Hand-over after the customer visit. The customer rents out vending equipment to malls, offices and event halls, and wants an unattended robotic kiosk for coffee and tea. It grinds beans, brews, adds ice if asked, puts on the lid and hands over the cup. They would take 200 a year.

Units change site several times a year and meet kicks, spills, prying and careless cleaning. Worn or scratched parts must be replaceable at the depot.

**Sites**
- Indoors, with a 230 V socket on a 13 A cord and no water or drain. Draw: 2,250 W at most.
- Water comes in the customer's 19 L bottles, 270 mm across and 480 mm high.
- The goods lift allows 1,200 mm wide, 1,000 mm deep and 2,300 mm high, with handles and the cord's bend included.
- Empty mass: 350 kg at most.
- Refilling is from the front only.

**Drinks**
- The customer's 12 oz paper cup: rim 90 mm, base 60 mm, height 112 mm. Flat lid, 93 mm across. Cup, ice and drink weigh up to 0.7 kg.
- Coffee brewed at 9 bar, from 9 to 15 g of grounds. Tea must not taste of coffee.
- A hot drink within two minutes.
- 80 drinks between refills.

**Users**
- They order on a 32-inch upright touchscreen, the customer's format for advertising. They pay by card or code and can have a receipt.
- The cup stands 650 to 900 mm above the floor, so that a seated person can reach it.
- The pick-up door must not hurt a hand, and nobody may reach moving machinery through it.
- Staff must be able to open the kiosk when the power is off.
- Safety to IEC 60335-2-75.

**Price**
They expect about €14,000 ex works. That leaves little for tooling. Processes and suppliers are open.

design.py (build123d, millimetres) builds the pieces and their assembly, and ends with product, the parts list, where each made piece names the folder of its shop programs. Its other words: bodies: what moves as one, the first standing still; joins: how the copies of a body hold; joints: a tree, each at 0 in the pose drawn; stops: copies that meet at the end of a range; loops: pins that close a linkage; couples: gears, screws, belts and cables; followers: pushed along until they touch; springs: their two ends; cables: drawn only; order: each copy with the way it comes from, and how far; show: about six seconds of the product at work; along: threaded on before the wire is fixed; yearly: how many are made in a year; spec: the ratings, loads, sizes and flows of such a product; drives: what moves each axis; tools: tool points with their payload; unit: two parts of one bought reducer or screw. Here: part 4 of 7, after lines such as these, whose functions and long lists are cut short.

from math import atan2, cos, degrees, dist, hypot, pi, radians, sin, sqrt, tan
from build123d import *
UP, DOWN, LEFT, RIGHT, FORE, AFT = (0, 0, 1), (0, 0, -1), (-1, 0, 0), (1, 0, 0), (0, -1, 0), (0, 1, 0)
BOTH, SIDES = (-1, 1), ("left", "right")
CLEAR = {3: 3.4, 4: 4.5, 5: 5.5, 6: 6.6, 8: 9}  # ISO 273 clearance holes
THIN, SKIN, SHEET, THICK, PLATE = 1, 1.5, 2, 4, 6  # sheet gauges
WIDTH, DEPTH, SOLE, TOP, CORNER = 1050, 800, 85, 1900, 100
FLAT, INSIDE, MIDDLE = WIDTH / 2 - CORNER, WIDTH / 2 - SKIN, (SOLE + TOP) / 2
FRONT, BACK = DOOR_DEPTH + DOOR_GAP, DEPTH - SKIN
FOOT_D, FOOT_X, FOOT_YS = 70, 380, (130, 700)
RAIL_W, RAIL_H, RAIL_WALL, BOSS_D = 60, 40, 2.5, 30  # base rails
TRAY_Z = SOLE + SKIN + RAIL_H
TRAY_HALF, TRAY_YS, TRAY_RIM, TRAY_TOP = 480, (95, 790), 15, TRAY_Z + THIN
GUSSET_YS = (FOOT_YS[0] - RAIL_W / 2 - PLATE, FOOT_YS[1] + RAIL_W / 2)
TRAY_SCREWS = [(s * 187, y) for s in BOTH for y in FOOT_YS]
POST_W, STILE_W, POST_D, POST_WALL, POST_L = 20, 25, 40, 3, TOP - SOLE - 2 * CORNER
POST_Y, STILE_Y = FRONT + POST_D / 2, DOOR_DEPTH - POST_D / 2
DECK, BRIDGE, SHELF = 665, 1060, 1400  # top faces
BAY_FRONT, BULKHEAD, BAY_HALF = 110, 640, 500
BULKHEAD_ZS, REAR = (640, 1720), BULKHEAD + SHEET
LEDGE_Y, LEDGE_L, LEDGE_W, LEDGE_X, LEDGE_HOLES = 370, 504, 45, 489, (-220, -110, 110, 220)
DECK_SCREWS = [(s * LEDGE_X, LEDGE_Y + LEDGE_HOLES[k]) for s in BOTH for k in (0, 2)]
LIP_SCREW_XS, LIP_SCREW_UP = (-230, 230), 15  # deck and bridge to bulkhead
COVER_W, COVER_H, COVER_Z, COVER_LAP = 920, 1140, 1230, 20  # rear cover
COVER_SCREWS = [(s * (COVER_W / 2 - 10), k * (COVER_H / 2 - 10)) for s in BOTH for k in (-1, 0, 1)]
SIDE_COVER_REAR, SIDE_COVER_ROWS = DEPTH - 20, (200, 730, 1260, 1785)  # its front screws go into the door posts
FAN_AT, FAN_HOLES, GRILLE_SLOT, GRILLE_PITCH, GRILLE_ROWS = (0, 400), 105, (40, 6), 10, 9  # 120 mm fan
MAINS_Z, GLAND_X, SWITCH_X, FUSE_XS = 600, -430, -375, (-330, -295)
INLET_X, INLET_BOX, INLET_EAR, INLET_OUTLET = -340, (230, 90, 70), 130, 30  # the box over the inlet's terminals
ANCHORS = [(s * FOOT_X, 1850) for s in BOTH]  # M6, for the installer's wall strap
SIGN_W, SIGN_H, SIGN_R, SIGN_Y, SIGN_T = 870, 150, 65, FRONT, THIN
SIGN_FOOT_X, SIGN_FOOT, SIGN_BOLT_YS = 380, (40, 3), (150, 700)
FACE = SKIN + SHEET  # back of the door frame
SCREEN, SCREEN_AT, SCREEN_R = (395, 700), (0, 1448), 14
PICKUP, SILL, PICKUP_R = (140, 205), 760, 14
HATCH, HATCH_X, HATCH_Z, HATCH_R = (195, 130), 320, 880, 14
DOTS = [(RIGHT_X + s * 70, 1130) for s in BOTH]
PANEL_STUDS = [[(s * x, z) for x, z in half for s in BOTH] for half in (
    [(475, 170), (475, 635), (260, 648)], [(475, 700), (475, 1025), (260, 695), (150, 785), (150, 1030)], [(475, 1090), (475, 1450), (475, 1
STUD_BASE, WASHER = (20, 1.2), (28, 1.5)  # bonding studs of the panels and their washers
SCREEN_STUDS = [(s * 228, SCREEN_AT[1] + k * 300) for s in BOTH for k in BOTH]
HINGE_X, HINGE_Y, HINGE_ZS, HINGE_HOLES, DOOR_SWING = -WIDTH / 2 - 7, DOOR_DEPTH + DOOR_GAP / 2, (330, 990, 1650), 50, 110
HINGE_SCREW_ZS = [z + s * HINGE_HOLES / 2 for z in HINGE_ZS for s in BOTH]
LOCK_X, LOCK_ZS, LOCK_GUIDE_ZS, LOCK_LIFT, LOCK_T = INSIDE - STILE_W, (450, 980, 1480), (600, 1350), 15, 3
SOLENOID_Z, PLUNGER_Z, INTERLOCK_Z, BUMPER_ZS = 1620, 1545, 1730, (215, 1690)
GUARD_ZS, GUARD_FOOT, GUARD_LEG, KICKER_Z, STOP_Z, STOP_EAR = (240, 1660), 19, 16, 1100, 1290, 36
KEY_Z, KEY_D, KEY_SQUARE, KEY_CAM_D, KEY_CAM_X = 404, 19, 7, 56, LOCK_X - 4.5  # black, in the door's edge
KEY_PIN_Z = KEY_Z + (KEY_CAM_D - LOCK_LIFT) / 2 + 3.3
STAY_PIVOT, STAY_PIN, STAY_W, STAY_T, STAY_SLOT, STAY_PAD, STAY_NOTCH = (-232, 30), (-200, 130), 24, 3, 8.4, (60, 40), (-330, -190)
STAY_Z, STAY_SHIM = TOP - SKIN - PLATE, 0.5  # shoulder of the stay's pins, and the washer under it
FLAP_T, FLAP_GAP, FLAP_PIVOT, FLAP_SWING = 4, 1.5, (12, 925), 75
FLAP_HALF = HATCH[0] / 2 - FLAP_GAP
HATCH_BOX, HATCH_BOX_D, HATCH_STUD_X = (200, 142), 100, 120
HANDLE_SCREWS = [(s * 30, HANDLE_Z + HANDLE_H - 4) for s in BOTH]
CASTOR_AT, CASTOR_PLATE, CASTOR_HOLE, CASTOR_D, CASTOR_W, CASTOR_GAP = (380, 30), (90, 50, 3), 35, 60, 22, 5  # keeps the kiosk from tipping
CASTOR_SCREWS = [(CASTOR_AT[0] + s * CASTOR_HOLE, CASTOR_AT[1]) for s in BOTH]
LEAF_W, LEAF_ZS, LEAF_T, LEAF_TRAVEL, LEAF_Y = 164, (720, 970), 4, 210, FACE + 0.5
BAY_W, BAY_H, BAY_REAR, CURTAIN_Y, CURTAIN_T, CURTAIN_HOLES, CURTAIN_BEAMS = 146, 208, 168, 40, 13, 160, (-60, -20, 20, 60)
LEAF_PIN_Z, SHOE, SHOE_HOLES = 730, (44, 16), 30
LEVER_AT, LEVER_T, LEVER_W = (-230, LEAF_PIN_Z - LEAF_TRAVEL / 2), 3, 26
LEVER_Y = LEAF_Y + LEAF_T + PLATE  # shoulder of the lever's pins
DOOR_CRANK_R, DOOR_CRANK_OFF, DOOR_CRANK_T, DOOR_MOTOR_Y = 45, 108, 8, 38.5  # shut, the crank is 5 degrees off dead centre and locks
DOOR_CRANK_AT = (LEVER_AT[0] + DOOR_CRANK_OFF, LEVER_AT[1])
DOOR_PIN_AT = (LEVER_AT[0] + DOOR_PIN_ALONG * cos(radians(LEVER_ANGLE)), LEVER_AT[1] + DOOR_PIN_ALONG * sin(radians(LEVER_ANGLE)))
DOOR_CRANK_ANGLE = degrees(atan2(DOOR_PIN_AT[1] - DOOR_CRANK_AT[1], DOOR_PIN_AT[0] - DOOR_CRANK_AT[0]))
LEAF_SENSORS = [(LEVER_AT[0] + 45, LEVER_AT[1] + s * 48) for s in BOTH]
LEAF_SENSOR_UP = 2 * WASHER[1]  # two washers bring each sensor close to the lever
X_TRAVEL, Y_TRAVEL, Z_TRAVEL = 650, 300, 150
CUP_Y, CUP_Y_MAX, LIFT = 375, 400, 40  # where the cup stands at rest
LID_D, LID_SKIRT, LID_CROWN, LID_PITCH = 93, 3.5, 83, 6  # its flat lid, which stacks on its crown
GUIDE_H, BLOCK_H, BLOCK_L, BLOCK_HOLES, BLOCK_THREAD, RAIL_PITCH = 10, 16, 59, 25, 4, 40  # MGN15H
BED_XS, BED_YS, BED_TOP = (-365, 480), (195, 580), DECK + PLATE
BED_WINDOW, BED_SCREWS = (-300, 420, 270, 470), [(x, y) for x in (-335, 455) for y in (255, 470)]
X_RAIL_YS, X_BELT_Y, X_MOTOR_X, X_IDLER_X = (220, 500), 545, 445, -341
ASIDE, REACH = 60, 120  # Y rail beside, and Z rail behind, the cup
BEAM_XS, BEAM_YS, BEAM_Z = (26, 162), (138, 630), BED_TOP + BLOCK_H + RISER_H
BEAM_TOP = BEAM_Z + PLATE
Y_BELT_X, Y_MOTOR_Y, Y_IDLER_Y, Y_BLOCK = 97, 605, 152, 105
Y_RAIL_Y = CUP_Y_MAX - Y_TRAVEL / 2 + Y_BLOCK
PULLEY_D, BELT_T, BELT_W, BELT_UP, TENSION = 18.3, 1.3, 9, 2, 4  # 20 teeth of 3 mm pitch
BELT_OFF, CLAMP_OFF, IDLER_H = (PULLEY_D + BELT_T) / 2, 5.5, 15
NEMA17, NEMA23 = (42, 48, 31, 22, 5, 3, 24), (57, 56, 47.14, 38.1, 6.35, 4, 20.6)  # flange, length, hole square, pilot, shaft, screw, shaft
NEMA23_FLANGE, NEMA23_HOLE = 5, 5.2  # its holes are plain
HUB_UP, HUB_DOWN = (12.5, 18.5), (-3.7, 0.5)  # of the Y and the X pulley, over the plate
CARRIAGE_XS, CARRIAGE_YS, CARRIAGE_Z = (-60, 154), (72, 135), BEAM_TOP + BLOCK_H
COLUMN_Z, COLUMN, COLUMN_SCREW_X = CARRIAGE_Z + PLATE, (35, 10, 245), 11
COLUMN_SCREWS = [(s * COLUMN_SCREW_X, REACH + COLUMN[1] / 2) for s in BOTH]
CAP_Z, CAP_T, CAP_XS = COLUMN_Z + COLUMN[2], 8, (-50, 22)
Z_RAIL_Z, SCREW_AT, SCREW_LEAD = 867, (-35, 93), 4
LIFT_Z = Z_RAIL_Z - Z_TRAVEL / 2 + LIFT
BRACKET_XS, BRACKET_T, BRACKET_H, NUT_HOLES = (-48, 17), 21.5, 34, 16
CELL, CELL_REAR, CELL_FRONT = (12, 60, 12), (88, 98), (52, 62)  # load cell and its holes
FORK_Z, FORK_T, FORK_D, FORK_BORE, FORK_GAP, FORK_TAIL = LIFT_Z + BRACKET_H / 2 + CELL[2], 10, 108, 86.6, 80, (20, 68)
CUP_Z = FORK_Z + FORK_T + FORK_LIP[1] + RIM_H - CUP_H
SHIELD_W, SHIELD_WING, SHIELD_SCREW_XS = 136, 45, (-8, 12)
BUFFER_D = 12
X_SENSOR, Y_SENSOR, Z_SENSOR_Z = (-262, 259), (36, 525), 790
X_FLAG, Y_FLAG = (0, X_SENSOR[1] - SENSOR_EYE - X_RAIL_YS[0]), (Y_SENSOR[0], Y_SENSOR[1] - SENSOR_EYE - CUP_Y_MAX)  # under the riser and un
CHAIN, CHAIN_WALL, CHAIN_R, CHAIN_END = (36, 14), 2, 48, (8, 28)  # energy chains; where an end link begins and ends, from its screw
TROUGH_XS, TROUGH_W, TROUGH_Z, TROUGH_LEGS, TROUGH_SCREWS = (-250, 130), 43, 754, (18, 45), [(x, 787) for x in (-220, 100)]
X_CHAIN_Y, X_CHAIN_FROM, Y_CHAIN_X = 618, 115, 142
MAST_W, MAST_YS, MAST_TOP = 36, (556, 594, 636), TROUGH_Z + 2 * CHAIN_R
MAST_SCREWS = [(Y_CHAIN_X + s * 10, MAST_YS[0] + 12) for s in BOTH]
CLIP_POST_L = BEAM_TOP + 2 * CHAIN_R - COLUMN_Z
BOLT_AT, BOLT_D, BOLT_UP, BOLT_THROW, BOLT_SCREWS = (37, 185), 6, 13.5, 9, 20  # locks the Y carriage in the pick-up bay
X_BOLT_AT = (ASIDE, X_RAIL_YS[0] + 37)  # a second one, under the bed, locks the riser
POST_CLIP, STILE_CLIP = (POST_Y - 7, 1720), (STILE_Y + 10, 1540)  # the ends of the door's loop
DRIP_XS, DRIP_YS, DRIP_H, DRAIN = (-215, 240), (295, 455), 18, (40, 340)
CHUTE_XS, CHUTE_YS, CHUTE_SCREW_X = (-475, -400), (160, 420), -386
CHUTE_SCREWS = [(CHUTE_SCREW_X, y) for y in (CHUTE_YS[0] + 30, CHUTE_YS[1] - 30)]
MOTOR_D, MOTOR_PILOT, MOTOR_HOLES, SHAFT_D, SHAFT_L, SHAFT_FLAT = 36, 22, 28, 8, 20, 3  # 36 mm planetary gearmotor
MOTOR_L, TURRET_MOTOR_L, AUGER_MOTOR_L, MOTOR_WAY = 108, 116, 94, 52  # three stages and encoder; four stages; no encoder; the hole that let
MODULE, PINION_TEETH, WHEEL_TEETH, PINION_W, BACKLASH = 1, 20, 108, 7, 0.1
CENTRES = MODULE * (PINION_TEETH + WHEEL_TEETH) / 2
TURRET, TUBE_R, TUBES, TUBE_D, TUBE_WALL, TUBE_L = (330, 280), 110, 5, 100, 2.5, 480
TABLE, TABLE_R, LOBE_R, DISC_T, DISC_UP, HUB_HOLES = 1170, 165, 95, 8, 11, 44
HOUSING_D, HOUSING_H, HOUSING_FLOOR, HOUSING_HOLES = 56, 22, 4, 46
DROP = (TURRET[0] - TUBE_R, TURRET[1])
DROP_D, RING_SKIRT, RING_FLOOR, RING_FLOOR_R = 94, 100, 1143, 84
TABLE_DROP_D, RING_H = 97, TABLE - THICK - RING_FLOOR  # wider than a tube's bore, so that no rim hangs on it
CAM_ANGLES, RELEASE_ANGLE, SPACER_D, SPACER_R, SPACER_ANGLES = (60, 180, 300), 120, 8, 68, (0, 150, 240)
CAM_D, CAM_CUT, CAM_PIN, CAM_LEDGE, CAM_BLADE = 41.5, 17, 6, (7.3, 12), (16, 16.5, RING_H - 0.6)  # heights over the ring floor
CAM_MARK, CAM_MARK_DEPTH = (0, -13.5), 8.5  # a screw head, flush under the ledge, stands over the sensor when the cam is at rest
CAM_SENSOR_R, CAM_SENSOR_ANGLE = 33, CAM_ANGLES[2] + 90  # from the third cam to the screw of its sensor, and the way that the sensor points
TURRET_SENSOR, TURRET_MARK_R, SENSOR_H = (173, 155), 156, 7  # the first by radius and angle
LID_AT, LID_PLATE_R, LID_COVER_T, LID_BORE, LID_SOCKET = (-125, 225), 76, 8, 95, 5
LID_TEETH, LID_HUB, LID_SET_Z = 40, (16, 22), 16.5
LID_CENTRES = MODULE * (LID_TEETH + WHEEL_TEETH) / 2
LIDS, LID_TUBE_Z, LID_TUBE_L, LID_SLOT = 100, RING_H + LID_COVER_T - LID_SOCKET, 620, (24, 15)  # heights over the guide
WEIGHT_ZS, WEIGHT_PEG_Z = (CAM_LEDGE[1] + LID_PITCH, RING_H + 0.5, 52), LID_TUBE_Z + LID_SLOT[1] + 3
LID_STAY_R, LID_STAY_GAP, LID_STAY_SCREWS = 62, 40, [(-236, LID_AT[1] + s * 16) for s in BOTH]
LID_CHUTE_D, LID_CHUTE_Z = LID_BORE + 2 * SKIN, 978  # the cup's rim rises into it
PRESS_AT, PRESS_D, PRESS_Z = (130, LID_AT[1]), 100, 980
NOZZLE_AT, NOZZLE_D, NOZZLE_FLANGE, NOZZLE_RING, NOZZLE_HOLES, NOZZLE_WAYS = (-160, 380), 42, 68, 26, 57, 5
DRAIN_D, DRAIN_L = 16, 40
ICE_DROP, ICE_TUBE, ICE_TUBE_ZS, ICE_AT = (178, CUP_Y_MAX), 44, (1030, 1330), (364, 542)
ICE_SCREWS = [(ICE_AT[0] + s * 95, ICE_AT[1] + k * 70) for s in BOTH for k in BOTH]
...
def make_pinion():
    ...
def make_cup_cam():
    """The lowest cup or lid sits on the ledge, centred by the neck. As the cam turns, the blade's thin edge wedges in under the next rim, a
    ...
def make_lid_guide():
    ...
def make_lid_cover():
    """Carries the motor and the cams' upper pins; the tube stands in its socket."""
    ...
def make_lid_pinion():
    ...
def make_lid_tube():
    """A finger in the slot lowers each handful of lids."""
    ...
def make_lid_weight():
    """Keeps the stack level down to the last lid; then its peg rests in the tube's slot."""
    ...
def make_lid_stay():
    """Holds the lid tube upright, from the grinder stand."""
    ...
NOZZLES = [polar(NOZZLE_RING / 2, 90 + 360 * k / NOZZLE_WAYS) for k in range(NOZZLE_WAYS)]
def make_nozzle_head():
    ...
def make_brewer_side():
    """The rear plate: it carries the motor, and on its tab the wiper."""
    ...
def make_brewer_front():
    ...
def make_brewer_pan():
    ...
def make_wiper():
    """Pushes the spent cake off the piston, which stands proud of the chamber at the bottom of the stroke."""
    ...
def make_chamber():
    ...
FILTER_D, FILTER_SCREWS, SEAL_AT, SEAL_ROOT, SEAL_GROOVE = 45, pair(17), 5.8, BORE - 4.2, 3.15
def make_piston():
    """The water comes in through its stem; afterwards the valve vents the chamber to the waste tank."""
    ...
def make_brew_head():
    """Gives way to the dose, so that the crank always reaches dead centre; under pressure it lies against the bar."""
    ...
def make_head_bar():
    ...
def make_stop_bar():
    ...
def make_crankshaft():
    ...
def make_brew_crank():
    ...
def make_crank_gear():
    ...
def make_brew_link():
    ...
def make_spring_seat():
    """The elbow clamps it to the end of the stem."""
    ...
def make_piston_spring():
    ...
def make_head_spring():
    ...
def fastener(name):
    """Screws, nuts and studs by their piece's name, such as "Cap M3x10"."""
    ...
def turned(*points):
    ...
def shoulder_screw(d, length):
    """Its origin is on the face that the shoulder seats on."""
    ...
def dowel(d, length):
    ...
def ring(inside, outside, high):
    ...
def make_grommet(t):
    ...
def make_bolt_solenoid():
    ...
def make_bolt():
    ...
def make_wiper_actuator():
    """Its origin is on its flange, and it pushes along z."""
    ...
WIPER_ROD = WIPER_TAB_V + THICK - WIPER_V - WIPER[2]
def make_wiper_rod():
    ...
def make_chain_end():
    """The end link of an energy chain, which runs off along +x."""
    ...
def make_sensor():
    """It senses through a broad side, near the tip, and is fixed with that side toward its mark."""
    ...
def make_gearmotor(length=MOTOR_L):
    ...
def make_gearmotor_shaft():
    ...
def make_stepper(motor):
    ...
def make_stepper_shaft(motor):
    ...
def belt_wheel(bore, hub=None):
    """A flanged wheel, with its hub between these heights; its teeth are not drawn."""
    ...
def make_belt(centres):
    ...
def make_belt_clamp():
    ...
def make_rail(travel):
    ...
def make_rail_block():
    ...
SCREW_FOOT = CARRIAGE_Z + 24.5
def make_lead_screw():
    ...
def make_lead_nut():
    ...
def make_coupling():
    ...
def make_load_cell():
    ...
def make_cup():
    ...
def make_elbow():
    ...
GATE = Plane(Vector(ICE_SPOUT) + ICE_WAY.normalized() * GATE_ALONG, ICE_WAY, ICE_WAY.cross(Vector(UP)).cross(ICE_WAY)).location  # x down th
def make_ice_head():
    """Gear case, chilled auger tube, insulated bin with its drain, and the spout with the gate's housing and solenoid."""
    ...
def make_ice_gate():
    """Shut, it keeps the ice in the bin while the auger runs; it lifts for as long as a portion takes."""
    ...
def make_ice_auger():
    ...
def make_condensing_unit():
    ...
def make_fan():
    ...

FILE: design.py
def make_main_switch():
    with BuildPart() as part:
        block((-11, 11), (-15, 15), (-24, 0))
        block((-12.5, 12.5), (-16.5, 16.5), (0, 2))
        block((-9, 9), (-12, 12), (2, 6))
        with BuildSketch(flank(0)):
            Polygon((-15.6, -SKIN), (15.6, -SKIN), (15, -8), (-15, -8), align=None)  # barbs
        extrude(amount=3, both=True)
    return part.part


def make_fuse_holder():
    return turned((0, -32), (12.5, -32), (12.5, -7), (13.5, -SKIN), (12.5, -SKIN), (12.5, 0), (16, 0), (16, 3), (12, 3), (12, 9), (0, 9))


def make_bottle():
    outline = [(240, 0), (270, 20), (270, 120), (260, 130), (270, 140), (270, 240), (260, 250), (270, 260), (270, 360), (200, 405), (55, 435), (55, 480)]
    return turned((0, 0), *outline, *[(d - 3, max(z, 1.5)) for d, z in outline[::-1]], (0, 1.5))


def make_bin(width, length, high):
    with BuildPart() as part:
        for t, mode in ((0, Mode.ADD), (2, Mode.SUBTRACT)):
            with BuildSketch(level(t)):
                patch((width - 44 - 2 * t, length - 44 - 2 * t), r=25 - t)
            with BuildSketch(level(high)):
                patch((width - 2 * t, length - 2 * t), r=35 - t)
            loft(ruled=True, mode=mode)
    return part.part


# Where the modules stand

CUP = Pos(0, CUP_Y, 0)
STATION, RING = Pos(*LID_AT, BRIDGE + THICK), Pos(*DROP, RING_FLOOR)
TABLE_TOP = Pos(*TURRET, TABLE)
BREWERS = [Pos(BREWER_X, y, BRIDGE + BREWER_UP) for y in BREWER_YS]
LEANING = [place * Rot(0, -LEAN, 0) for place in BREWERS]
RELEASE = RING * Rot(0, 0, RELEASE_ANGLE) * Pos(CENTRES, 0, 0)
CAMS = [place * Rot(0, 0, a) * Pos(CENTRES, 0, 0) for place in (RING, STATION) for a in CAM_ANGLES]
DOOR_MOTOR = facing((DOOR_CRANK_AT[0], DOOR_MOTOR_Y, DOOR_CRANK_AT[1]), FORE)
LID_RELEASE = STATION * Rot(0, 0, RELEASE_ANGLE) * Pos(LID_CENTRES, 0, 0)
LID_MOTOR = LID_RELEASE * facing((0, 0, RING_H + LID_COVER_T), DOWN)
TURRET_MOTOR = TABLE_TOP * Pos(0, 0, -THICK - HOUSING_H)
GRINDER, ICE_HEAD = Pos(GRINDER_X, BREWER_YS[0], SHELF + GRINDER_UP), Pos(*ICE_AT, BRIDGE)
BREWER_MOTORS = [place * Rot(0, -BREW_MOTOR_ANGLE, 0) * facing((BREW_CENTRES, SIDE_IN, 0), AFT) for place in LEANING]
WIPERS = [place * facing((WIPER_TAB_V + THICK, 0, WIPER_U), LEFT, UP) for place in LEANING]
AUGERS = [facing((x, REAR, AUGER_Z), FORE) for x in AUGER_XS]
X_MOTOR, Y_MOTOR, Z_MOTOR = Pos(X_MOTOR_X, X_BELT_Y, DECK), Pos(Y_BELT_X, Y_MOTOR_Y, BEAM_Z) * Rot(0, 0, -90), CUP * Pos(*SCREW_AT, CARRIAGE_Z)
IDLERS = [(X_IDLER_X, X_BELT_Y, BED_TOP), (Y_BELT_X, Y_IDLER_Y, BEAM_TOP)]
Z_RAIL = CUP * facing((0, REACH, Z_RAIL_Z), FORE, UP)
COVER = facing((0, DEPTH, COVER_Z), AFT, LEFT)
E_TRAY_ON = Pos(E_TRAY_AT[0], REAR, E_TRAY_AT[1])
BOARD_ON = {name: E_TRAY_ON * facing((x, E_TRAY_UP - SKIN + STANDOFF_L, z), AFT, LEFT) for name, (x, z) in BOARDS.items()}
CURTAINS = [facing((s * (BAY_W / 2 + SKIN), CURTAIN_Y, SILL + BAY_H / 2), (s, 0, 0)) for s in BOTH]
SENSOR_SPACERS = [place * Rot(0, 180 - CRANK_SENSOR[1], 0) * facing((-CRANK_SENSOR[0], -SIDE_OUT, 0), FORE) for place in BREWERS]

SENSORS = [Pos(*X_SENSOR, BED_TOP) * Rot(0, 0, -90), Pos(*Y_SENSOR, BEAM_TOP) * Rot(0, 0, -90), CUP * facing((COLUMN[0] / 2, REACH + COLUMN[1] / 2, Z_SENSOR_Z), RIGHT, FORE),
           *[facing((x, FACE + LEAF_SENSOR_UP, z), AFT, way) for (x, z), way in zip(LEAF_SENSORS, (UP, DOWN))], TABLE_TOP * Location(polar(*TURRET_SENSOR), TURRET_SENSOR[1] - 180), RING * Location(CAM_SENSOR, CAM_SENSOR_ANGLE),
           *[place * Pos(0, 0, CRANK_SENSOR_UP) for place in SENSOR_SPACERS], STATION * Location(CAM_SENSOR, CAM_SENSOR_ANGLE)]
PISTON_U = PIN_U + CHAMBER_FLOOR
PISTONS = [place * Pos(0, 0, PISTON_U) for place in LEANING]
HEADS = [place * facing((0, 0, HEAD_U + HEAD_T), DOWN, way) for place, way in zip(LEANING, (AFT, FORE))]
FILTERS = [place * Pos(0, 0, z) for places, z in ((PISTONS, PISTON_T), (HEADS, HEAD_T)) for place in places]
CHAIN_ENDS = [Location((X_CHAIN_FROM, X_CHAIN_Y, TROUGH_Z), 180), Location((Y_CHAIN_X, X_CHAIN_Y, MAST_TOP), 180),
              Location((Y_CHAIN_X, Y_RAIL_Y, BEAM_TOP), -90), CUP * Location((Y_CHAIN_X, Y_BLOCK, COLUMN_Z + CLIP_POST_L), -90)]  # fixed and moving, of X and of Y
CLIPS = {"post": facing((POST_W - INSIDE, *POST_CLIP), RIGHT, AFT), "stile": facing((STILE_W - INSIDE, *STILE_CLIP), RIGHT, FORE)}
KEY, KICKER = facing((WIDTH / 2, STILE_Y, KEY_Z), LEFT, UP), facing((INSIDE - POST_W / 2, FRONT, KICKER_Z), AFT)
INLET_GROMMET = (INLET_X + INLET_OUTLET, BACK - INLET_BOX[2] / 2, MAINS_Z + INLET_BOX[1] / 2)
EARTHS = {"cover": (COVER * facing((*COVER_EARTH_AT, 0), DOWN, LEFT), THIN), "tray": (E_TRAY_ON * facing((TRAY_EARTH_AT[0], E_TRAY_UP, TRAY_EARTH_AT[1]), AFT, UP), SKIN)}  # face and gauge
LINKS = [place * Pos(CRANK_R, y, 0) * Rot(0, -degrees(atan2(PIN_U, -CRANK_R)), 0) for place in LEANING for y in (-LINK_IN - LINK_T, LINK_IN)]


def above(points, z, way=UP, on=Location()):
    return [on * facing((x, y, z), way) for x, y in points]


def behind(points, y, way=AFT, on=Location()):
    return [on * facing((x, y, z), way) for x, z in points]


def water_unit_on(name):
    return Pos(WATER_UNITS[name][0], REAR, WATER_UNITS[name][1])


def power_unit_on(name):
    return E_TRAY_ON * Pos(POWER_UNITS[name][0], E_TRAY_UP, POWER_UNITS[name][1])


def on_motor(motor, through):
    return above(pair(MOTOR_HOLES / 2, angle=90), through, on=motor)


# Every screwed joint: its fastener, and the places where the heads bear. Screws in or on what moves are set with threadlocker.
FIXINGS = {
    "sign": ("Cap M6x12", above([(s * SIGN_FOOT_X, y) for s in BOTH for y in SIGN_BOLT_YS], TOP - SKIN, DOWN)),
    "floor tray": ("Button M4x8", above(TRAY_SCREWS, TRAY_TOP)),
    "condenser": ("Button M5x10", above(CONDENSER_SCREWS, TRAY_TOP + 3)),
    "deck": ("Button M5x10", above(DECK_SCREWS, DECK)),
    "bridge": ("Button M5x10", above(DECK_SCREWS, BRIDGE)),
    "upper ledge": ("Button M5x10", above(STAND_LEDGE_SCREWS + SHELF_LEDGE_SCREWS, SHELF)),
    "deck lip": ("Button M5x10", behind([(x, DECK + LIP_SCREW_UP) for x in LIP_SCREW_XS], BULKHEAD - SHEET, FORE)),
    "bridge lip": ("Button M5x10", behind([(x, BRIDGE + LIP_SCREW_UP) for x in LIP_SCREW_XS], REAR)),
    "tray nuts": ("Clinch nut M5", above(CONDENSER_SCREWS, TRAY_Z, DOWN)),
    "ledge nuts": ("Clinch nut M5", [p for points, z in ((DECK_SCREWS, DECK), (DECK_SCREWS, BRIDGE), (STAND_LEDGE_SCREWS + SHELF_LEDGE_SCREWS, SHELF)) for p in above(points, z - 2 * SHEET, DOWN)]),
    "bulkhead nuts": ("Clinch nut M5", behind([(x, DECK + LIP_SCREW_UP) for x in LIP_SCREW_XS], REAR)),
    "deck nuts": ("Clinch nut M5", above(BED_SCREWS, DECK - SHEET, DOWN)),
    "bridge nuts": ("Clinch nut M5", above(ICE_SCREWS + STAND_SCREWS + BREWER_SCREWS, BRIDGE - SHEET, DOWN)),
    "bridge lip nuts": ("Clinch nut M5", behind([(x, BRIDGE + LIP_SCREW_UP) for x in LIP_SCREW_XS], BULKHEAD - SHEET, FORE)),
    "anchor nuts": ("Clinch nut M6", behind(ANCHORS, BACK, FORE)),
    "inlet studs": ("Stud M4x12", behind(pair(INLET_EAR, (INLET_X, MAINS_Z)), DEPTH, FORE)),
    "inlet box": ("Nut M4", behind(pair(INLET_EAR, (INLET_X, MAINS_Z)), BACK - SKIN, FORE)),
    "chute": ("Button M4x8", above(CHUTE_SCREWS, DECK + THIN)),
    "bed": ("Cap M5x12", above(BED_SCREWS, BED_TOP)),
    "x rails": ("Cap M3x10", above([(ASIDE + x, y) for x in rail_holes(X_TRAVEL) for y in X_RAIL_YS], BED_TOP + GUIDE_H - 4.5)),
    "y rail": ("Cap M3x10", above([(ASIDE, Y_RAIL_Y + y) for y in rail_holes(Y_TRAVEL)], BEAM_TOP + GUIDE_H - 4.5)),
    "z rail": ("Cap M3x12", above([(x, 0) for x in rail_holes(Z_TRAVEL)], GUIDE_H - 4.5, on=Z_RAIL)),
    "x motor": ("Cap M4x16", above(square(NEMA23[2]), -NEMA23_FLANGE, DOWN, X_MOTOR)),
    "x motor nuts": ("Nut M4", above(square(NEMA23[2]), PLATE, on=X_MOTOR)),
    "y motor": ("Cap M3x10", above(square(NEMA17[2]), PLATE, on=Y_MOTOR)),
    "z motor": ("Cap M3x10", above(square(NEMA17[2]), PLATE, on=Z_MOTOR)),
    "x pulley": ("Set screw M3x4", [X_MOTOR * facing((NEMA23[4] / 2 + 3.5, 0, PLATE + sum(HUB_DOWN) / 2), RIGHT)]),
    "y pulley": ("Set screw M3x4", [Y_MOTOR * facing((NEMA17[4] / 2 + 3.5, 0, PLATE + sum(HUB_UP) / 2), RIGHT)]),
    "x idler": ("Button M5x20", [Pos(IDLERS[0]) * Pos(0, 0, IDLER_H)]),
    "y idler": ("Button M5x20", [Pos(IDLERS[1]) * Pos(0, 0, IDLER_H)]),
    "beam": ("Cap M3x40", above(BEAM_SCREWS, BEAM_TOP)),
    "carriage washers": ("Plain washer M3", above(CARRIAGE_SCREWS, COLUMN_Z, on=CUP)),
    "carriage": ("Cap M3x10", above(CARRIAGE_SCREWS, COLUMN_Z + PLAIN_WASHERS[3][2], on=CUP)),
    "column": ("Cap M5x16", above(COLUMN_SCREWS, CARRIAGE_Z, DOWN, CUP)),
    "cap": ("Cap M5x16", above(COLUMN_SCREWS, CAP_Z + CAP_T, on=CUP)),
    "lead screw": ("Thin nut M5", above([SCREW_AT], CAP_Z + CAP_T, on=CUP)),
    "lift bracket": ("Cap M3x25", behind(square(BLOCK_HOLES, (0, LIFT_Z)), REACH - BLOCK_H - BRACKET_T, FORE, CUP)),
    "lead nut": ("Cap M3x10", above(pair(NUT_HOLES / 2, SCREW_AT), LIFT_Z + BRACKET_H / 2 + 3.5, on=CUP)),
    "load cell": ("Cap M3x20", above([(0, y) for y in CELL_REAR], FORK_Z, on=CUP)),
    "fork": ("Countersunk M3x20", above([(0, y) for y in CELL_FRONT], FORK_Z + FORK_T, on=CUP)),
    "shield": ("Button M3x8", behind([(x, z) for x in SHIELD_SCREW_XS for z in (CARRIAGE_Z + PLATE / 2, CAP_Z + CAP_T / 2)], CARRIAGE_YS[0] - SKIN, FORE, CUP)),
    **{f"sensor {k + 1}": ("Button M4x12", [SENSORS[k] * Pos(0, 0, SENSOR_H)]) for k in (0, 1, 2, 5, 6, 9)},
    **{f"sensor {k + 1}": ("Button M4x30", [SENSORS[k] * Pos(0, 0, SENSOR_H)]) for k in (7, 8)},
    "x flag": ("Cap M8x12", above([X_FLAG], BED_TOP + BLOCK_H, DOWN, Pos(ASIDE, X_RAIL_YS[0]))),
    "y flag": ("Cap M8x12", above([Y_FLAG], CARRIAGE_Z, DOWN, CUP)),
    "bolt": ("Cap M3x10", above(pair(BOLT_SCREWS / 2, BOLT_AT, 90), BEAM_TOP)),
    "trough": ("Button M4x8", behind(TROUGH_SCREWS, BULKHEAD - SKIN, FORE)),
    "mast": ("Button M4x8", above(MAST_SCREWS, BEAM_TOP + SHEET)),
    "clip post": ("Countersunk M5x16", above([(Y_CHAIN_X, Y_BLOCK)], CARRIAGE_Z, DOWN, CUP)),
    **{f"chain end {k + 1}": ("Button M4x8", [place * Pos(0, 0, CHAIN_WALL)]) for k, place in enumerate(CHAIN_ENDS)},
    **{f"{name} clip": ("Cable clip M4", [place]) for name, place in CLIPS.items()},
    **{f"{name} clip screw": ("Button M4x8", [place * Pos(0, 0, SKIN)]) for name, place in CLIPS.items()},
    "table posts": ("Button M5x10", above(moved(TABLE_SCREWS, TURRET), BRIDGE - SHEET, DOWN)),
    "table": ("Countersunk M4x12", above(TABLE_SCREWS, 0, on=TABLE_TOP)),
    "housing": ("Countersunk M4x12", above(HOUSING_SCREWS, 0, on=TABLE_TOP)),
    "ring": ("Countersunk M4x35", above(moved(SPACERS, DROP), TABLE)),
    "turret motor": ("Button M3x8", on_motor(TURRET_MOTOR, HOUSING_FLOOR)),
    "release motor": ("Countersunk M3x8", on_motor(RELEASE, 0)),
    "turret disc": ("Button M4x16", above(HUB_SCREWS, DISC_UP + DISC_T, on=TABLE_TOP)),
    "turret mark washers": ("Plain washer M4", above(TURRET_MARKS, DISC_UP, DOWN, TABLE_TOP)),
    "turret marks": ("Button M4x16", above(TURRET_MARKS, DISC_UP - PLAIN_WASHERS[4][2], DOWN, TABLE_TOP)),
    "turret mark nuts": ("Nut M4", above(TURRET_MARKS, DISC_UP + DISC_T, on=TABLE_TOP)),
    **{f"cam mark {k}": ("Countersunk M4x6", above([CAM_MARK], CAM_LEDGE[0], DOWN, CAMS[k - 1])) for k in (3, 6)},
    "lid motor": ("Button M3x12", on_motor(LID_MOTOR, LID_COVER_T)),
    "lid pinion": ("Set screw M3x6", [LID_RELEASE * facing((SHAFT_FLAT + 6, 0, LID_SET_Z), RIGHT)]),
    "lid frame": ("Countersunk M4x40", above(SPACERS, RING_H + LID_COVER_T, on=STATION)),
    "lid stay": ("Thumb screw M4x8", above(LID_STAY_SCREWS, SHELF + SHEET)),
    "weight peg": ("Dowel 6x24", [STATION * facing((0, 16 - LID_D / 2, WEIGHT_PEG_Z), FORE)]),
    "press post": ("Button M5x10", above([PRESS_AT], BRIDGE)),
    "press plate": ("Countersunk M4x12", above([PRESS_AT], PRESS_Z, DOWN)),
    "nozzle head": ("Button M4x12", above(pair(NOZZLE_HOLES / 2, NOZZLE_AT), BRIDGE + PLATE)),
    **{name: (piece, above([NOZZLES[k] for k in ways], PLATE, on=Pos(*NOZZLE_AT, BRIDGE))) for name, piece, ways in (
        ("mixer tails", "Hose tail M8x12", (0, 1, 4)), ("brewer tails", "Small hose tail M8x12", (2, 3)))},
    "ice head": ("Button M5x10", above(ICE_SCREWS, BRIDGE + 3)),
    "brewers": ("Thumb screw M5x10", above(BREWER_SCREWS, BRIDGE + THICK)),
    **{f"wiper actuator {k + 1}": ("Button M3x8", above(pair(WIPER_SCREWS / 2, angle=90), -3, DOWN, place)) for k, place in enumerate(WIPERS)},
    **{f"wiper {k + 1}": ("Countersunk M4x16", [place * Pos(0, 0, WIPER_ROD + WIPER[2])]) for k, place in enumerate(WIPERS)},
    **{f"brewer motor {k + 1}": ("Cap M3x8", on_motor(motor, THICK)) for k, motor in enumerate(BREWER_MOTORS)},
    **{f"{joint} {k + 1} {side}": (piece, behind(points, s * y, (0, s, 0), place)) for k, place in enumerate(LEANING) for s, side in zip(BOTH, ("front", "rear")) for joint, piece, points, y in (
        ("head bar", "Button M5x12", pair(HEAD_SCREW_V, (0, HEAD_BAR_U)), SIDE_OUT), ("crank pin", "Shoulder screw 8x4", [(CRANK_R, 0)], CRANK_IN + CRANK_T),
        ("chamber pin", "Shoulder screw 8x25", [(0, PIN_U)], CHAMBER[1] / 2 - PIN_SEAT), ("guide pin", "Dowel 8x10", [(0, PIN_U + GUIDE_PIN_U)], CHAMBER[1] / 2 - 6))},
    **{f"filter {k + 1}": ("Countersunk M3x6", above(FILTER_SCREWS, 0, on=place)) for k, place in enumerate(FILTERS)},
    "stand": ("Button M5x10", above(STAND_SCREWS, BRIDGE + SHEET)),
    "grinder": ("Button M4x12", above(pair(GRINDER_HOLES / 2, (GRINDER_X, BREWER_YS[0]), 90), SHELF + 4)),
    "shelf foot": ("Button M4x8", above([(x, SHELF_FOOT_Y) for x in SHELF_SCREW_XS], BRIDGE - SHEET, DOWN)),
    "shelf lip": ("Button M4x8", behind([(x, SHELF_LIP_Z) for x in SHELF_SCREW_XS], REAR)),
    "mixers": ("Button M4x8", behind([p for x in MIXER_XS for p in pair(MIXER_HOLES / 2, (x, MIXER_Z))], APRON - 3, FORE)),
    "canisters": ("Thumb screw M4x8", above([(x + CANISTER_TAB[0], CANISTER_TAB[1]) for x in AUGER_XS], SHELF + 3)),
    "auger motors": ("Button M3x6", [p for motor in AUGERS for p in on_motor(motor, SHEET)]),
    "water units": ("Button M4x8", behind([p for x, z, half in WATER_UNITS.values() for p in pair(half, (x, z))], REAR + SHEET)),
    "air lamp": ("Button M4x8", behind(pair(AIR_LAMP_EAR, (0, AIR_LAMP_Z)), BULKHEAD - SHEET, FORE)),
    "electronics tray": ("Button M4x8", behind(E_TRAY_SCREWS, SKIN, on=E_TRAY_ON)),
    "standoffs": ("Standoff M3x10", behind([p for at in BOARDS.values() for p in moved(BOARD_HOLES, at)], E_TRAY_UP - SKIN, on=E_TRAY_ON)),
    "boards": ("Button M3x6", [p for name in BOARDS for p in above(BOARD_HOLES, BOARD_T, on=BOARD_ON[name])]),
    "power units": ("Button M3x6", behind([p for *at, ear in POWER_UNITS.values() for p in pair(ear, at)], E_TRAY_UP + SHEET, on=E_TRAY_ON)),
    "earth stud": ("Stud M4x12", behind([EARTH_AT], DEPTH, FORE)),
    "earth washer": ("Lock washer M4", behind([EARTH_AT], BACK, FORE)),
    **{f"earth lug {k + 1}": ("Earth lug M4", [facing((EARTH_AT[0], BACK - LOCK_WASHER_T - k * LUG_T, EARTH_AT[1]), FORE, x)]) for k, x in enumerate((LEFT, RIGHT))},
    "earth": ("Nut M4", behind([EARTH_AT], BACK - LOCK_WASHER_T - 2 * LUG_T, FORE)),
    "door earth washer": ("Lock washer M4", behind([DOOR_EARTH_AT], FACE)),
    "door earth lug": ("Earth lug M4", [facing((DOOR_EARTH_AT[0], FACE + LOCK_WASHER_T, DOOR_EARTH_AT[1]), AFT, LEFT)]),
    **{f"{name} earth {what}": (piece, [place * Pos(0, 0, z)]) for name, (place, t) in EARTHS.items() for what, piece, z in (
        ("stud", "Stud M4x12", -t), ("washer", "Lock washer M4", 0), ("lug", "Earth lug M4", LOCK_WASHER_T), ("nut", "Nut M4", LOCK_WASHER_T + LUG_T))},
    "fan": ("Button M4x30", above(square(FAN_HOLES, FAN_AT), THIN, on=COVER)),
    "fan nuts": ("Nut M4", above(square(FAN_HOLES, FAN_AT), -25, DOWN, COVER)),
    "rear cover": ("Security screw M4x8", above(COVER_SCREWS, THIN, on=COVER)),
    **{f"{side} cover{edge}": ("Security screw M4x8", [facing((s * (WIDTH / 2 + THIN), y, z), (s, 0, 0)) for z in SIDE_COVER_ROWS]) for s, side in zip(BOTH, SIDES) for edge, y in (("", SIDE_COVER_REAR), (" front", POST_Y))},
    "castor": ("Cap M6x12", above(CASTOR_SCREWS, SOLE - CASTOR_PLATE[2], DOWN)),
    "x bolt": ("Cap M3x10", above(pair(BOLT_SCREWS / 2, X_BOLT_AT), BED_TOP)),
    "keepers": ("Shoulder screw 6x12", [facing((INSIDE - POST_W, POST_Y, z), LEFT) for z in LOCK_ZS]),
    **{joint: ("Shoulder screw 8x4", above([at], STAY_Z, DOWN)) for joint, at in (("stay pivot", STAY_PIVOT), ("stay pin", STAY_PIN))},
    "stay shim": ("Shim washer M8", above([STAY_PIN], STAY_Z, DOWN)),
    "stay brake": ("Wave washer M8", above([STAY_PIN], STAY_Z - STAY_SHIM - STAY_T, DOWN)),
    "stop button": ("Button M4x8", [facing((INSIDE - POST_W - SHEET, POST_Y, STOP_Z + s * STOP_EAR), LEFT) for s in BOTH]),
    "interlock": ("Button M4x12", [facing((INSIDE - POST_W - 8, POST_Y, z), LEFT) for z, _ in POST_TAPS[3:]]),
    "cabinet hinges": ("Security screw M5x12", [facing((HINGE_X + 4, POST_Y, z), LEFT) for z in HINGE_SCREW_ZS]),
    "door hinges": ("Security screw M5x12", [facing((HINGE_X + 4, STILE_Y, z), LEFT) for z in HINGE_SCREW_ZS]),
    **{f"panel studs {k}": ("Bonding stud M4x10", behind(points, SKIN)) for k, points in enumerate(PANEL_STUDS)},
    "panel washers": ("Washer M4", behind(sum(PANEL_STUDS, []), FACE)),
    **{f"sensor washers {k + 1}": ("Washer M4", behind(LEAF_SENSORS, FACE + k * WASHER[1])) for k in (0, 1)},
    "screen washers": ("Plain washer M4", behind(SCREEN_STUDS, FACE + SHEET)),
    "panels": ("Nut M4", behind(sum(PANEL_STUDS, []), FACE + WASHER[1])),
    **{f"{name} studs": ("Stud M4x18" if grip > 5 else "Stud M4x12", behind(points, SKIN)) for name, (points, grip) in door_studs().items()},
    **{name: ("Nut M4", behind(points, FACE + grip)) for name, (points, grip) in door_studs().items()},
    "computer": ("Button M4x8", behind(square(100, SCREEN_AT), FACE + 45 + SHEET)),
    "payment interface": ("Black button M5x10", behind(DOTS, 0, FORE)),
    "lock guides": ("Shoulder screw 6x4", [facing((LOCK_X, STILE_Y, z), LEFT) for z in LOCK_GUIDE_ZS]),
    "solenoid": ("Button M4x8", [facing((LOCK_X - SHEET, STILE_Y, z), LEFT) for z, _ in STILE_TAPS[2:]]),
    "plunger": ("Cap M4x20", [facing((LOCK_X - 20.5, STILE_Y, PLUNGER_Z), LEFT)]),
    "key pin": ("Dowel 6x12", [facing((LOCK_X - 0.5, STILE_Y, KEY_PIN_Z), LEFT)]),
    "key washer": ("Washer M4", [facing((KEY_CAM_X - LOCK_T, STILE_Y, KEY_Z), LEFT)]),
    "key cam": ("Button M4x8", [facing((KEY_CAM_X - LOCK_T - WASHER[1], STILE_Y, KEY_Z), LEFT)]),
    **{f"handle {k + 1}": ("Button M3x10", behind(moved(HANDLE_SCREWS, (s * HATCH_X, 0)), FLAP_T)) for k, s in enumerate(BOTH)},
    **{f"{joint} {k + 1} {side}": (piece, [facing((s * HATCH_X + j * x, *at), (way, 0, 0), UP)]) for k, s in enumerate(BOTH) for j, side in zip(BOTH, SIDES) for joint, piece, x, at, way in (
        ("flap insert", "Insert M5x10", FLAP_HALF, FLAP_PIVOT, j), ("flap pin", "Shoulder screw 6x6", FLAP_HALF, FLAP_PIVOT, j),
        ("flap stop", "Shoulder screw 6x16", HATCH_BOX[0] / 2, flap_stop(), -j), ("flap stop nut", "Lock nut M5", HATCH_BOX[0] / 2 + SKIN, flap_stop(), j))},
    "shoe": ("Button M3x8", behind(pair(SHOE_HOLES / 2, (0, LEAF_PIN_Z)), LEAF_Y + LEAF_T / 2, FORE)),
    "leaf pin": ("Shoulder screw 6x4", behind([(0, LEAF_PIN_Z)], LEVER_Y)),
    "lever pivot": ("Shoulder screw 6x4", behind([LEVER_AT], LEVER_Y)),
    "door motor": ("Button M3x6", on_motor(DOOR_MOTOR, SHEET)),
    "door crank": ("Set screw M3x6", [DOOR_MOTOR * Rot(0, 0, DOOR_CRANK_ANGLE) * facing((-10, 0, SHAFT_L - DOOR_CRANK_T / 2), LEFT)]),
    "door crank pin": ("Dowel 6x12", behind([DOOR_PIN_AT], DOOR_MOTOR_Y - SHAFT_L + DOOR_CRANK_T, FORE)),
    **{f"curtain {k + 1}": ("Cap M3x16", above(pair(CURTAIN_HOLES / 2, angle=90), CURTAIN_T, on=place)) for k, place in enumerate(CURTAINS)},
}

# Small screws in thin sheet have a clinch nut behind, so far under the head
for screws, grip in (("sign", SKIN + SIGN_FOOT[1]), ("rear cover", THIN + SKIN), *[(f"{side} cover", THIN + SKIN) for side in SIDES], ("chute", THIN + SHEET), ("lid frame", LID_COVER_T + RING_H + THICK + SHEET), ("nozzle head", PLATE + SHEET), ("grinder", 4 + SHEET),
                     *[(name, 2 * SHEET) for name in ("water units", "air lamp", "shelf foot", "shelf lip", "lid stay", "chain end 2")], *[(name, 3 + SHEET) for name in ("mixers", "canisters")],
                     *[(name, SKIN + SHEET) for name in ("electronics tray", "power units", "trough", "chain end 1")], *[(f"curtain {k}", CURTAIN_T + SKIN) for k in (1, 2)]):
    FIXINGS[f"{screws} nuts"] = ("Clinch nut " + FIXINGS[screws][0].split()[-1][:2], [head * facing((0, 0, -grip), DOWN) for head in FIXINGS[screws][1]])


def fasteners(name):
    """Every copy of one fastener."""
    size = [int(v) for v in name.split()[-1].lstrip("M").split("x")]
    shape = shoulder_screw(*size) if name.startswith("Shoulder") else dowel(*size) if name.startswith("Dowel") else ring(3, 4.2, STANDOFF_L) if name.startswith("Standoff") else fastener(name)
    return [place * shape for piece, places in FIXINGS.values() if piece == name for place in places]


def each(places, shape):
    return [place * shape for place in places]


if __name__ == "__main__":
    gearmotor, shaft, pinion, stepper, elbow = make_gearmotor(), make_gearmotor_shaft(), make_pinion(), make_stepper(NEMA17), make_elbow()
    assembly = Compound(children=[
        Location((0, 0, SOLE)) * make_floor(),  # Floor-1
        Location((0, 0, TOP)) * make_roof(),  # Roof-1
        Location((0, 0, MIDDLE)) * make_left_side(),  # Left side-1
        Location((0, 0, MIDDLE)) * make_right_side(),  # Right side-1
        Location((0, BACK, 0)) * make_back_panel(),  # Back panel-1
        Location((0, BULKHEAD, 0)) * make_bulkhead(),  # Bulkhead-1
        Location((POST_W / 2 - INSIDE, POST_Y, MIDDLE)) * make_hinge_post(),  # Hinge post-1
        Location((INSIDE - POST_W / 2, POST_Y, MIDDLE)) * make_lock_post(),  # Lock post-1
        *each([Pos(0, y, TRAY_Z - RAIL_H / 2) for y in (*FOOT_YS, sum(FOOT_YS) / 2)], make_base_rail()),  # Base rail
        *each([Pos(s * FOOT_X, y, SOLE + SKIN) for y in FOOT_YS for s in BOTH], make_foot_boss()),  # Foot boss

        *each([Location((0, y + PLATE * (s < 0), 0), 90 - 90 * s) for y in GUSSET_YS for s in BOTH], make_gusset()),  # Gusset
        *each([Pos(s * FOOT_X, y, 0) for y in FOOT_YS for s in BOTH], make_foot()),  # Foot
        *each([Location((s * INSIDE, LEDGE_Y, z - SHEET), 90 - 90 * s) for s, zs in ((-1, (DECK, BRIDGE, SHELF)), (1, (DECK, BRIDGE))) for z in zs], make_ledge()),  # Ledge
        COVER * make_rear_cover(),  # Rear cover-1
        Location((-WIDTH / 2, 0, 0)) * make_left_cover(),  # Left cover-1
        Location((WIDTH / 2, 0, 0)) * make_right_cover(),  # Right cover-1
        COVER * Pos(*FAN_AT, 0) * make_fan(),  # Fan-1
        Location((0, SIGN_Y, TOP)) * make_sign_hood(),  # Sign hood-1
        *each([Pos(0, y, TOP) for y in (SIGN_Y, DEPTH - SIGN_T)], make_sign_end()),  # Sign end
        *each([Pos(s * SIGN_FOOT_X, 0, TOP) for s in BOTH], make_sign_foot()),  # Sign foot
        Location((0, 0, TRAY_Z)) * make_floor_tray(),  # Floor tray-1
        *each([Pos(x, 0, TRAY_Z) for x in (-TRAY_HALF - THIN, TRAY_HALF)], make_floor_tray_end()),  # Floor tray end
        Location((*CONDENSER_AT, TRAY_TOP)) * make_condensing_unit(),  # Condensing unit-1
        *each(above(BOTTLES, TRAY_TOP), make_bottle()),  # Bottle
        Location((*BIN_AT, TRAY_TOP)) * make_bin(220, 330, 450),  # Grounds bin-1
        Location((*WASTE_AT, TRAY_TOP)) * make_bin(270, 270, 330),  # Waste tank-1
        Location((0, 0, DECK)) * make_deck(),  # Deck-1
        Location((0, 0, DECK)) * make_drip_tray(),  # Drip tray-1
        *each([Pos(x, 0, DECK) for x in (DRIP_XS[0] - THIN, DRIP_XS[1])], make_drip_tray_end()),  # Drip tray end
        Location((*DRAIN, DECK + THIN - DRAIN_L)) * make_drain(),  # Drain-1
        *each([Location((sum(CHUTE_XS) / 2, sum(CHUTE_YS) / 2, DECK), a) for a in (0, 180)], make_chute_half()),  # Chute half
        *each(behind(GROMMETS, BULKHEAD) + above([DECK_GROMMET], DECK, DOWN) + behind([APRON_GROMMET], APRON), make_grommet(SHEET)),  # Grommet
        *each([facing(INLET_GROMMET, DOWN)] + [E_TRAY_ON * facing((SPLASH_X, y, z), LEFT) for y, z in SPLASH_WAYS], make_grommet(SKIN)),  # Thin grommet
        Location((INLET_X, BACK, MAINS_Z)) * make_inlet_box(),  # Inlet box-1

        Location((0, 0, DECK)) * make_bed(),  # Bed-1
        *each([Pos(ASIDE, y, BED_TOP) for y in X_RAIL_YS], make_rail(X_TRAVEL)),  # X rail
        Location((ASIDE, Y_RAIL_Y, BEAM_TOP), 90) * make_rail(Y_TRAVEL),  # Y rail-1
        Z_RAIL * make_rail(Z_TRAVEL),  # Z rail-1
        *each([*[Pos(ASIDE, y, BED_TOP) for y in X_RAIL_YS], CUP * Location((ASIDE, Y_BLOCK, BEAM_TOP), 90), Z_RAIL * Pos(LIFT_Z - Z_RAIL_Z, 0, 0)], make_rail_block()),  # Rail block
        *each(above([(ASIDE + x, y) for y in X_RAIL_YS for x in buffers(X_TRAVEL)], BED_TOP) + above([(ASIDE, Y_RAIL_Y + y) for y in buffers(Y_TRAVEL)], BEAM_TOP) + above([(x, 0) for x in buffers(Z_TRAVEL)], 0, on=Z_RAIL),
              turned((0, -5), (4, -5), (4, 0), (BUFFER_D, 0), (BUFFER_D, 12), (0, 12))),  # Buffer
        X_MOTOR * make_stepper(NEMA23),  # X motor-1
        X_MOTOR * make_stepper_shaft(NEMA23),  # X motor shaft-1
        *each([Y_MOTOR, Z_MOTOR], stepper),  # Stepper
        *each([Y_MOTOR, Z_MOTOR], make_stepper_shaft(NEMA17)),  # Stepper shaft
        X_MOTOR * Pos(0, 0, PLATE) * belt_wheel(NEMA23[4], HUB_DOWN),  # X pulley-1
        Y_MOTOR * Pos(0, 0, PLATE) * belt_wheel(NEMA17[4], HUB_UP),  # Y pulley-1
        *each(map(Pos, IDLERS), belt_wheel(8.05)),  # Idler
        *each(map(Pos, IDLERS), ring(5.1, 8, IDLER_H)),  # Idler axle
        Location((X_IDLER_X, X_BELT_Y, BED_TOP + BELT_UP)) * make_belt(X_MOTOR_X - X_IDLER_X),  # X belt-1
        Location((Y_BELT_X, Y_IDLER_Y, BEAM_TOP + BELT_UP), 90) * make_belt(Y_MOTOR_Y - Y_IDLER_Y),  # Y belt-1
        *each([Pos(ASIDE, X_BELT_Y - BELT_OFF, BED_TOP + BLOCK_H), CUP * Location((Y_BELT_X - BELT_OFF, Y_BLOCK, CARRIAGE_Z), -90)], make_belt_clamp()),  # Belt clamp
        Location((ASIDE, X_RAIL_YS[0], BED_TOP + BLOCK_H)) * make_riser(),  # Riser-1
        Location((ASIDE, X_RAIL_YS[1], BED_TOP + BLOCK_H)) * make_drive_riser(),  # Drive riser-1
        Location((0, 0, BEAM_Z)) * make_beam(),  # Beam-1
        CUP * Pos(0, 0, CARRIAGE_Z) * make_carriage(),  # Carriage-1
        CUP * Pos(0, REACH, COLUMN_Z) * make_column(),  # Column-1
        CUP * Pos(0, 0, CAP_Z) * make_column_cap(),  # Column cap-1
        CUP * Pos(*SCREW_AT, CAP_Z + CAP_T - 5) * ring(8.5, 16, 5),  # Screw bearing-1
        CUP * Pos(*SCREW_AT, CAP_Z + CAP_T - 5) * ring(5, 8.5, 5),  # Screw bearing ring-1
        CUP * Pos(*SCREW_AT, SCREW_FOOT) * make_coupling(),  # Coupling-1
        CUP * Pos(*SCREW_AT, SCREW_FOOT) * make_lead_screw(),  # Lead screw-1
        CUP * Pos(*SCREW_AT, LIFT_Z + BRACKET_H / 2) * make_lead_nut(),  # Lead nut-1
        CUP * Pos(0, 0, LIFT_Z) * make_lift_bracket(),  # Lift bracket-1
        CUP * Pos(0, 0, LIFT_Z + BRACKET_H / 2) * make_load_cell(),  # Load cell-1
        CUP * Pos(0, 0, FORK_Z) * make_fork(),  # Fork-1
        CUP * Pos(0, CARRIAGE_YS[0] - SKIN, CARRIAGE_Z) * make_shield(),  # Shield-1
        CUP * Pos(0, 0, CUP_Z) * make_cup(),  # Cup-1
        *each(SENSORS, make_sensor()),  # Sensor
        *each(SENSOR_SPACERS, ring(CLEAR[4], SPACER_D, CRANK_SENSOR_UP)),  # Sensor spacer
        CUP * Pos(Y_CHAIN_X, Y_BLOCK, COLUMN_Z) * make_clip_post(),  # Clip post-1
        Location((0, BULKHEAD, TROUGH_Z)) * make_chain_trough(),  # Chain trough-1
        Location((Y_CHAIN_X, 0, BEAM_TOP)) * make_chain_mast(),  # Chain mast-1
        *each(CHAIN_ENDS, make_chain_end()),  # Chain end
        *each([Pos(*BOLT_AT, BEAM_Z), Location((*X_BOLT_AT, DECK), 90)], make_bolt_solenoid()),  # Bolt solenoid
        *each([Pos(*BOLT_AT, BEAM_Z), Location((*X_BOLT_AT, DECK), 90)], make_bolt()),  # Bolt

        Location((0, 0, BRIDGE)) * make_bridge(),  # Bridge-1
        Location((*ICE_DROP, ICE_TUBE_ZS[0])) * make_ice_chute(),  # Ice chute-1
        Location((*LID_AT, LID_CHUTE_Z)) * make_lid_chute(),  # Lid chute-1
        ICE_HEAD * make_ice_head(),  # Ice head-1
        ICE_HEAD * make_ice_auger(),  # Ice auger-1
        ICE_HEAD * GATE * make_ice_gate(),  # Ice gate-1
        Location((*NOZZLE_AT, BRIDGE)) * make_nozzle_head(),  # Nozzle head-1
        facing((*PRESS_AT, BRIDGE - SHEET), DOWN) * make_press_post(),  # Press post-1
        facing((*PRESS_AT, PRESS_Z), DOWN) * make_press_plate(),  # Press plate-1
        *each(above(moved(TABLE_SCREWS, TURRET), BRIDGE), make_table_post()),  # Table post
        TABLE_TOP * make_turret_table(),  # Turret table-1
        TURRET_MOTOR * make_turret_housing(),  # Turret housing-1
        TABLE_TOP * Pos(0, 0, -THICK - 7) * ring(28.8, 37, 7),  # Turret bearing-1
        TABLE_TOP * Pos(0, 0, -THICK - 7) * ring(25, 28.8, 7),  # Turret bearing ring-1
        TABLE_TOP * Pos(0, 0, -THICK) * make_turret_hub(),  # Turret hub-1
        TURRET_MOTOR * Rot(0, 0, 180) * make_gearmotor(TURRET_MOTOR_L),  # Turret motor-1
        TURRET_MOTOR * shaft,  # Turret motor shaft-1
        *each([TABLE_TOP * Pos(0, 0, DISC_UP + z) for z in (0, TUBE_L - 80)], make_turret_disc()),  # Turret disc
        *each(above(TUBE_SPOTS, DISC_UP, on=TABLE_TOP), make_cup_tube()),  # Cup tube
        RING * make_ring_floor(),  # Ring floor-1
        *each(above(SPACERS, 0, on=RING) + above(SPACERS, 0, on=STATION), make_ring_spacer()),  # Ring spacer
        *each([place * Rot(0, 0, 180 / WHEEL_TEETH) for place in (RING, STATION)], make_ring_gear()),  # Ring gear
        *each(CAMS, make_cup_cam()),  # Cup cam
        *each([*CAMS, RELEASE, *[m * Location((0, 0, THICK + 0.3), 180 / PINION_TEETH) for m in BREWER_MOTORS]], pinion),  # Pinion
        RELEASE * Pos(0, 0, -THICK) * gearmotor,  # Release motor-1
        RELEASE * Pos(0, 0, -THICK) * shaft,  # Release motor shaft-1
        STATION * make_lid_guide(),  # Lid guide-1
        STATION * Pos(0, 0, RING_H) * make_lid_cover(),  # Lid cover-1
        STATION * Pos(0, 0, LID_TUBE_Z) * make_lid_tube(),  # Lid tube-1
        STATION * make_lid_weight(),  # Lid weight-1
        Location((*LID_AT, SHELF)) * make_lid_stay(),  # Lid stay-1
        LID_RELEASE * make_lid_pinion(),  # Lid pinion-1
        LID_MOTOR * Rot(0, 0, 180) * gearmotor,  # Lid motor-1
        LID_MOTOR * shaft,  # Lid motor shaft-1

        *each([place * Pos(0, SIDE_IN, 0) for place in BREWERS], make_brewer_side()),  # Brewer side
        *each([place * Pos(0, -SIDE_OUT, 0) for place in BREWERS], make_brewer_front()),  # Brewer front
        *each([place * Location((PAN_FROM[0], 0, PAN_FROM[1]), (0, -PAN_SLOPE, 0)) for place in BREWERS], make_brewer_pan()),  # Brewer pan
        *each(WIPERS, make_wiper_actuator()),  # Wiper actuator
        *each(WIPERS, make_wiper_rod()),  # Wiper rod
        *each([place * Pos(0, 0, WIPER_ROD) for place in WIPERS], make_wiper()),  # Wiper
        *each([place * facing((0, s * SIDE_OUT, 0), (0, s, 0)) for place in BREWERS for s in BOTH], turned((12, -THICK), (14.04, -THICK), (14.04, 0), (20, 0), (20, 1), (12, 1))),  # Bush
        *each([place * facing((0, 0, 0), AFT) for place in LEANING], make_crankshaft()),  # Crankshaft
        *each([place * facing((0, -CRANK_IN, 0), FORE) for place in LEANING], make_brew_crank()),  # Brew crank
        *each([place * facing((0, CRANK_IN, 0), AFT) for place in LEANING], make_crank_gear()),  # Crank gear
        *each(LINKS, make_brew_link()),  # Brew link
        *each([p for link in LINKS for p in behind([(0, 0), (LINK_L, 0)], 0, on=link)], ring(8.04, EYE_D + 0.04, LINK_T)),  # Link bush
        *each([place * facing((0, 0, STOP_U), AFT) for place in LEANING], make_stop_bar()),  # Stop bar
        *each([place * Pos(0, 0, PIN_U) for place in LEANING], make_chamber()),  # Chamber
        *each([place * Pos(0, 0, HEAD_BAR_U) for place in LEANING], make_head_bar()),  # Head bar
        *each(PISTONS, make_piston()),  # Piston
        *each(HEADS, make_brew_head()),  # Brew head
        *each([place * Pos(0, 0, HEAD_U + HEAD_T) for place in LEANING], make_head_spring()),  # Head spring
        *each([place * Pos(0, 0, -STEM_L) for place in PISTONS], make_piston_spring()),  # Piston spring
        *each([place * Pos(0, 0, -STEM_L) for place in PISTONS], make_spring_seat()),  # Spring seat
        *each([place * Pos(0, 0, z) for places, z in ((PISTONS, -STEM_L - SPRING_SEAT), (HEADS, -HEAD_GIVE - HEAD_BAR[1])) for place in places], elbow),  # Elbow
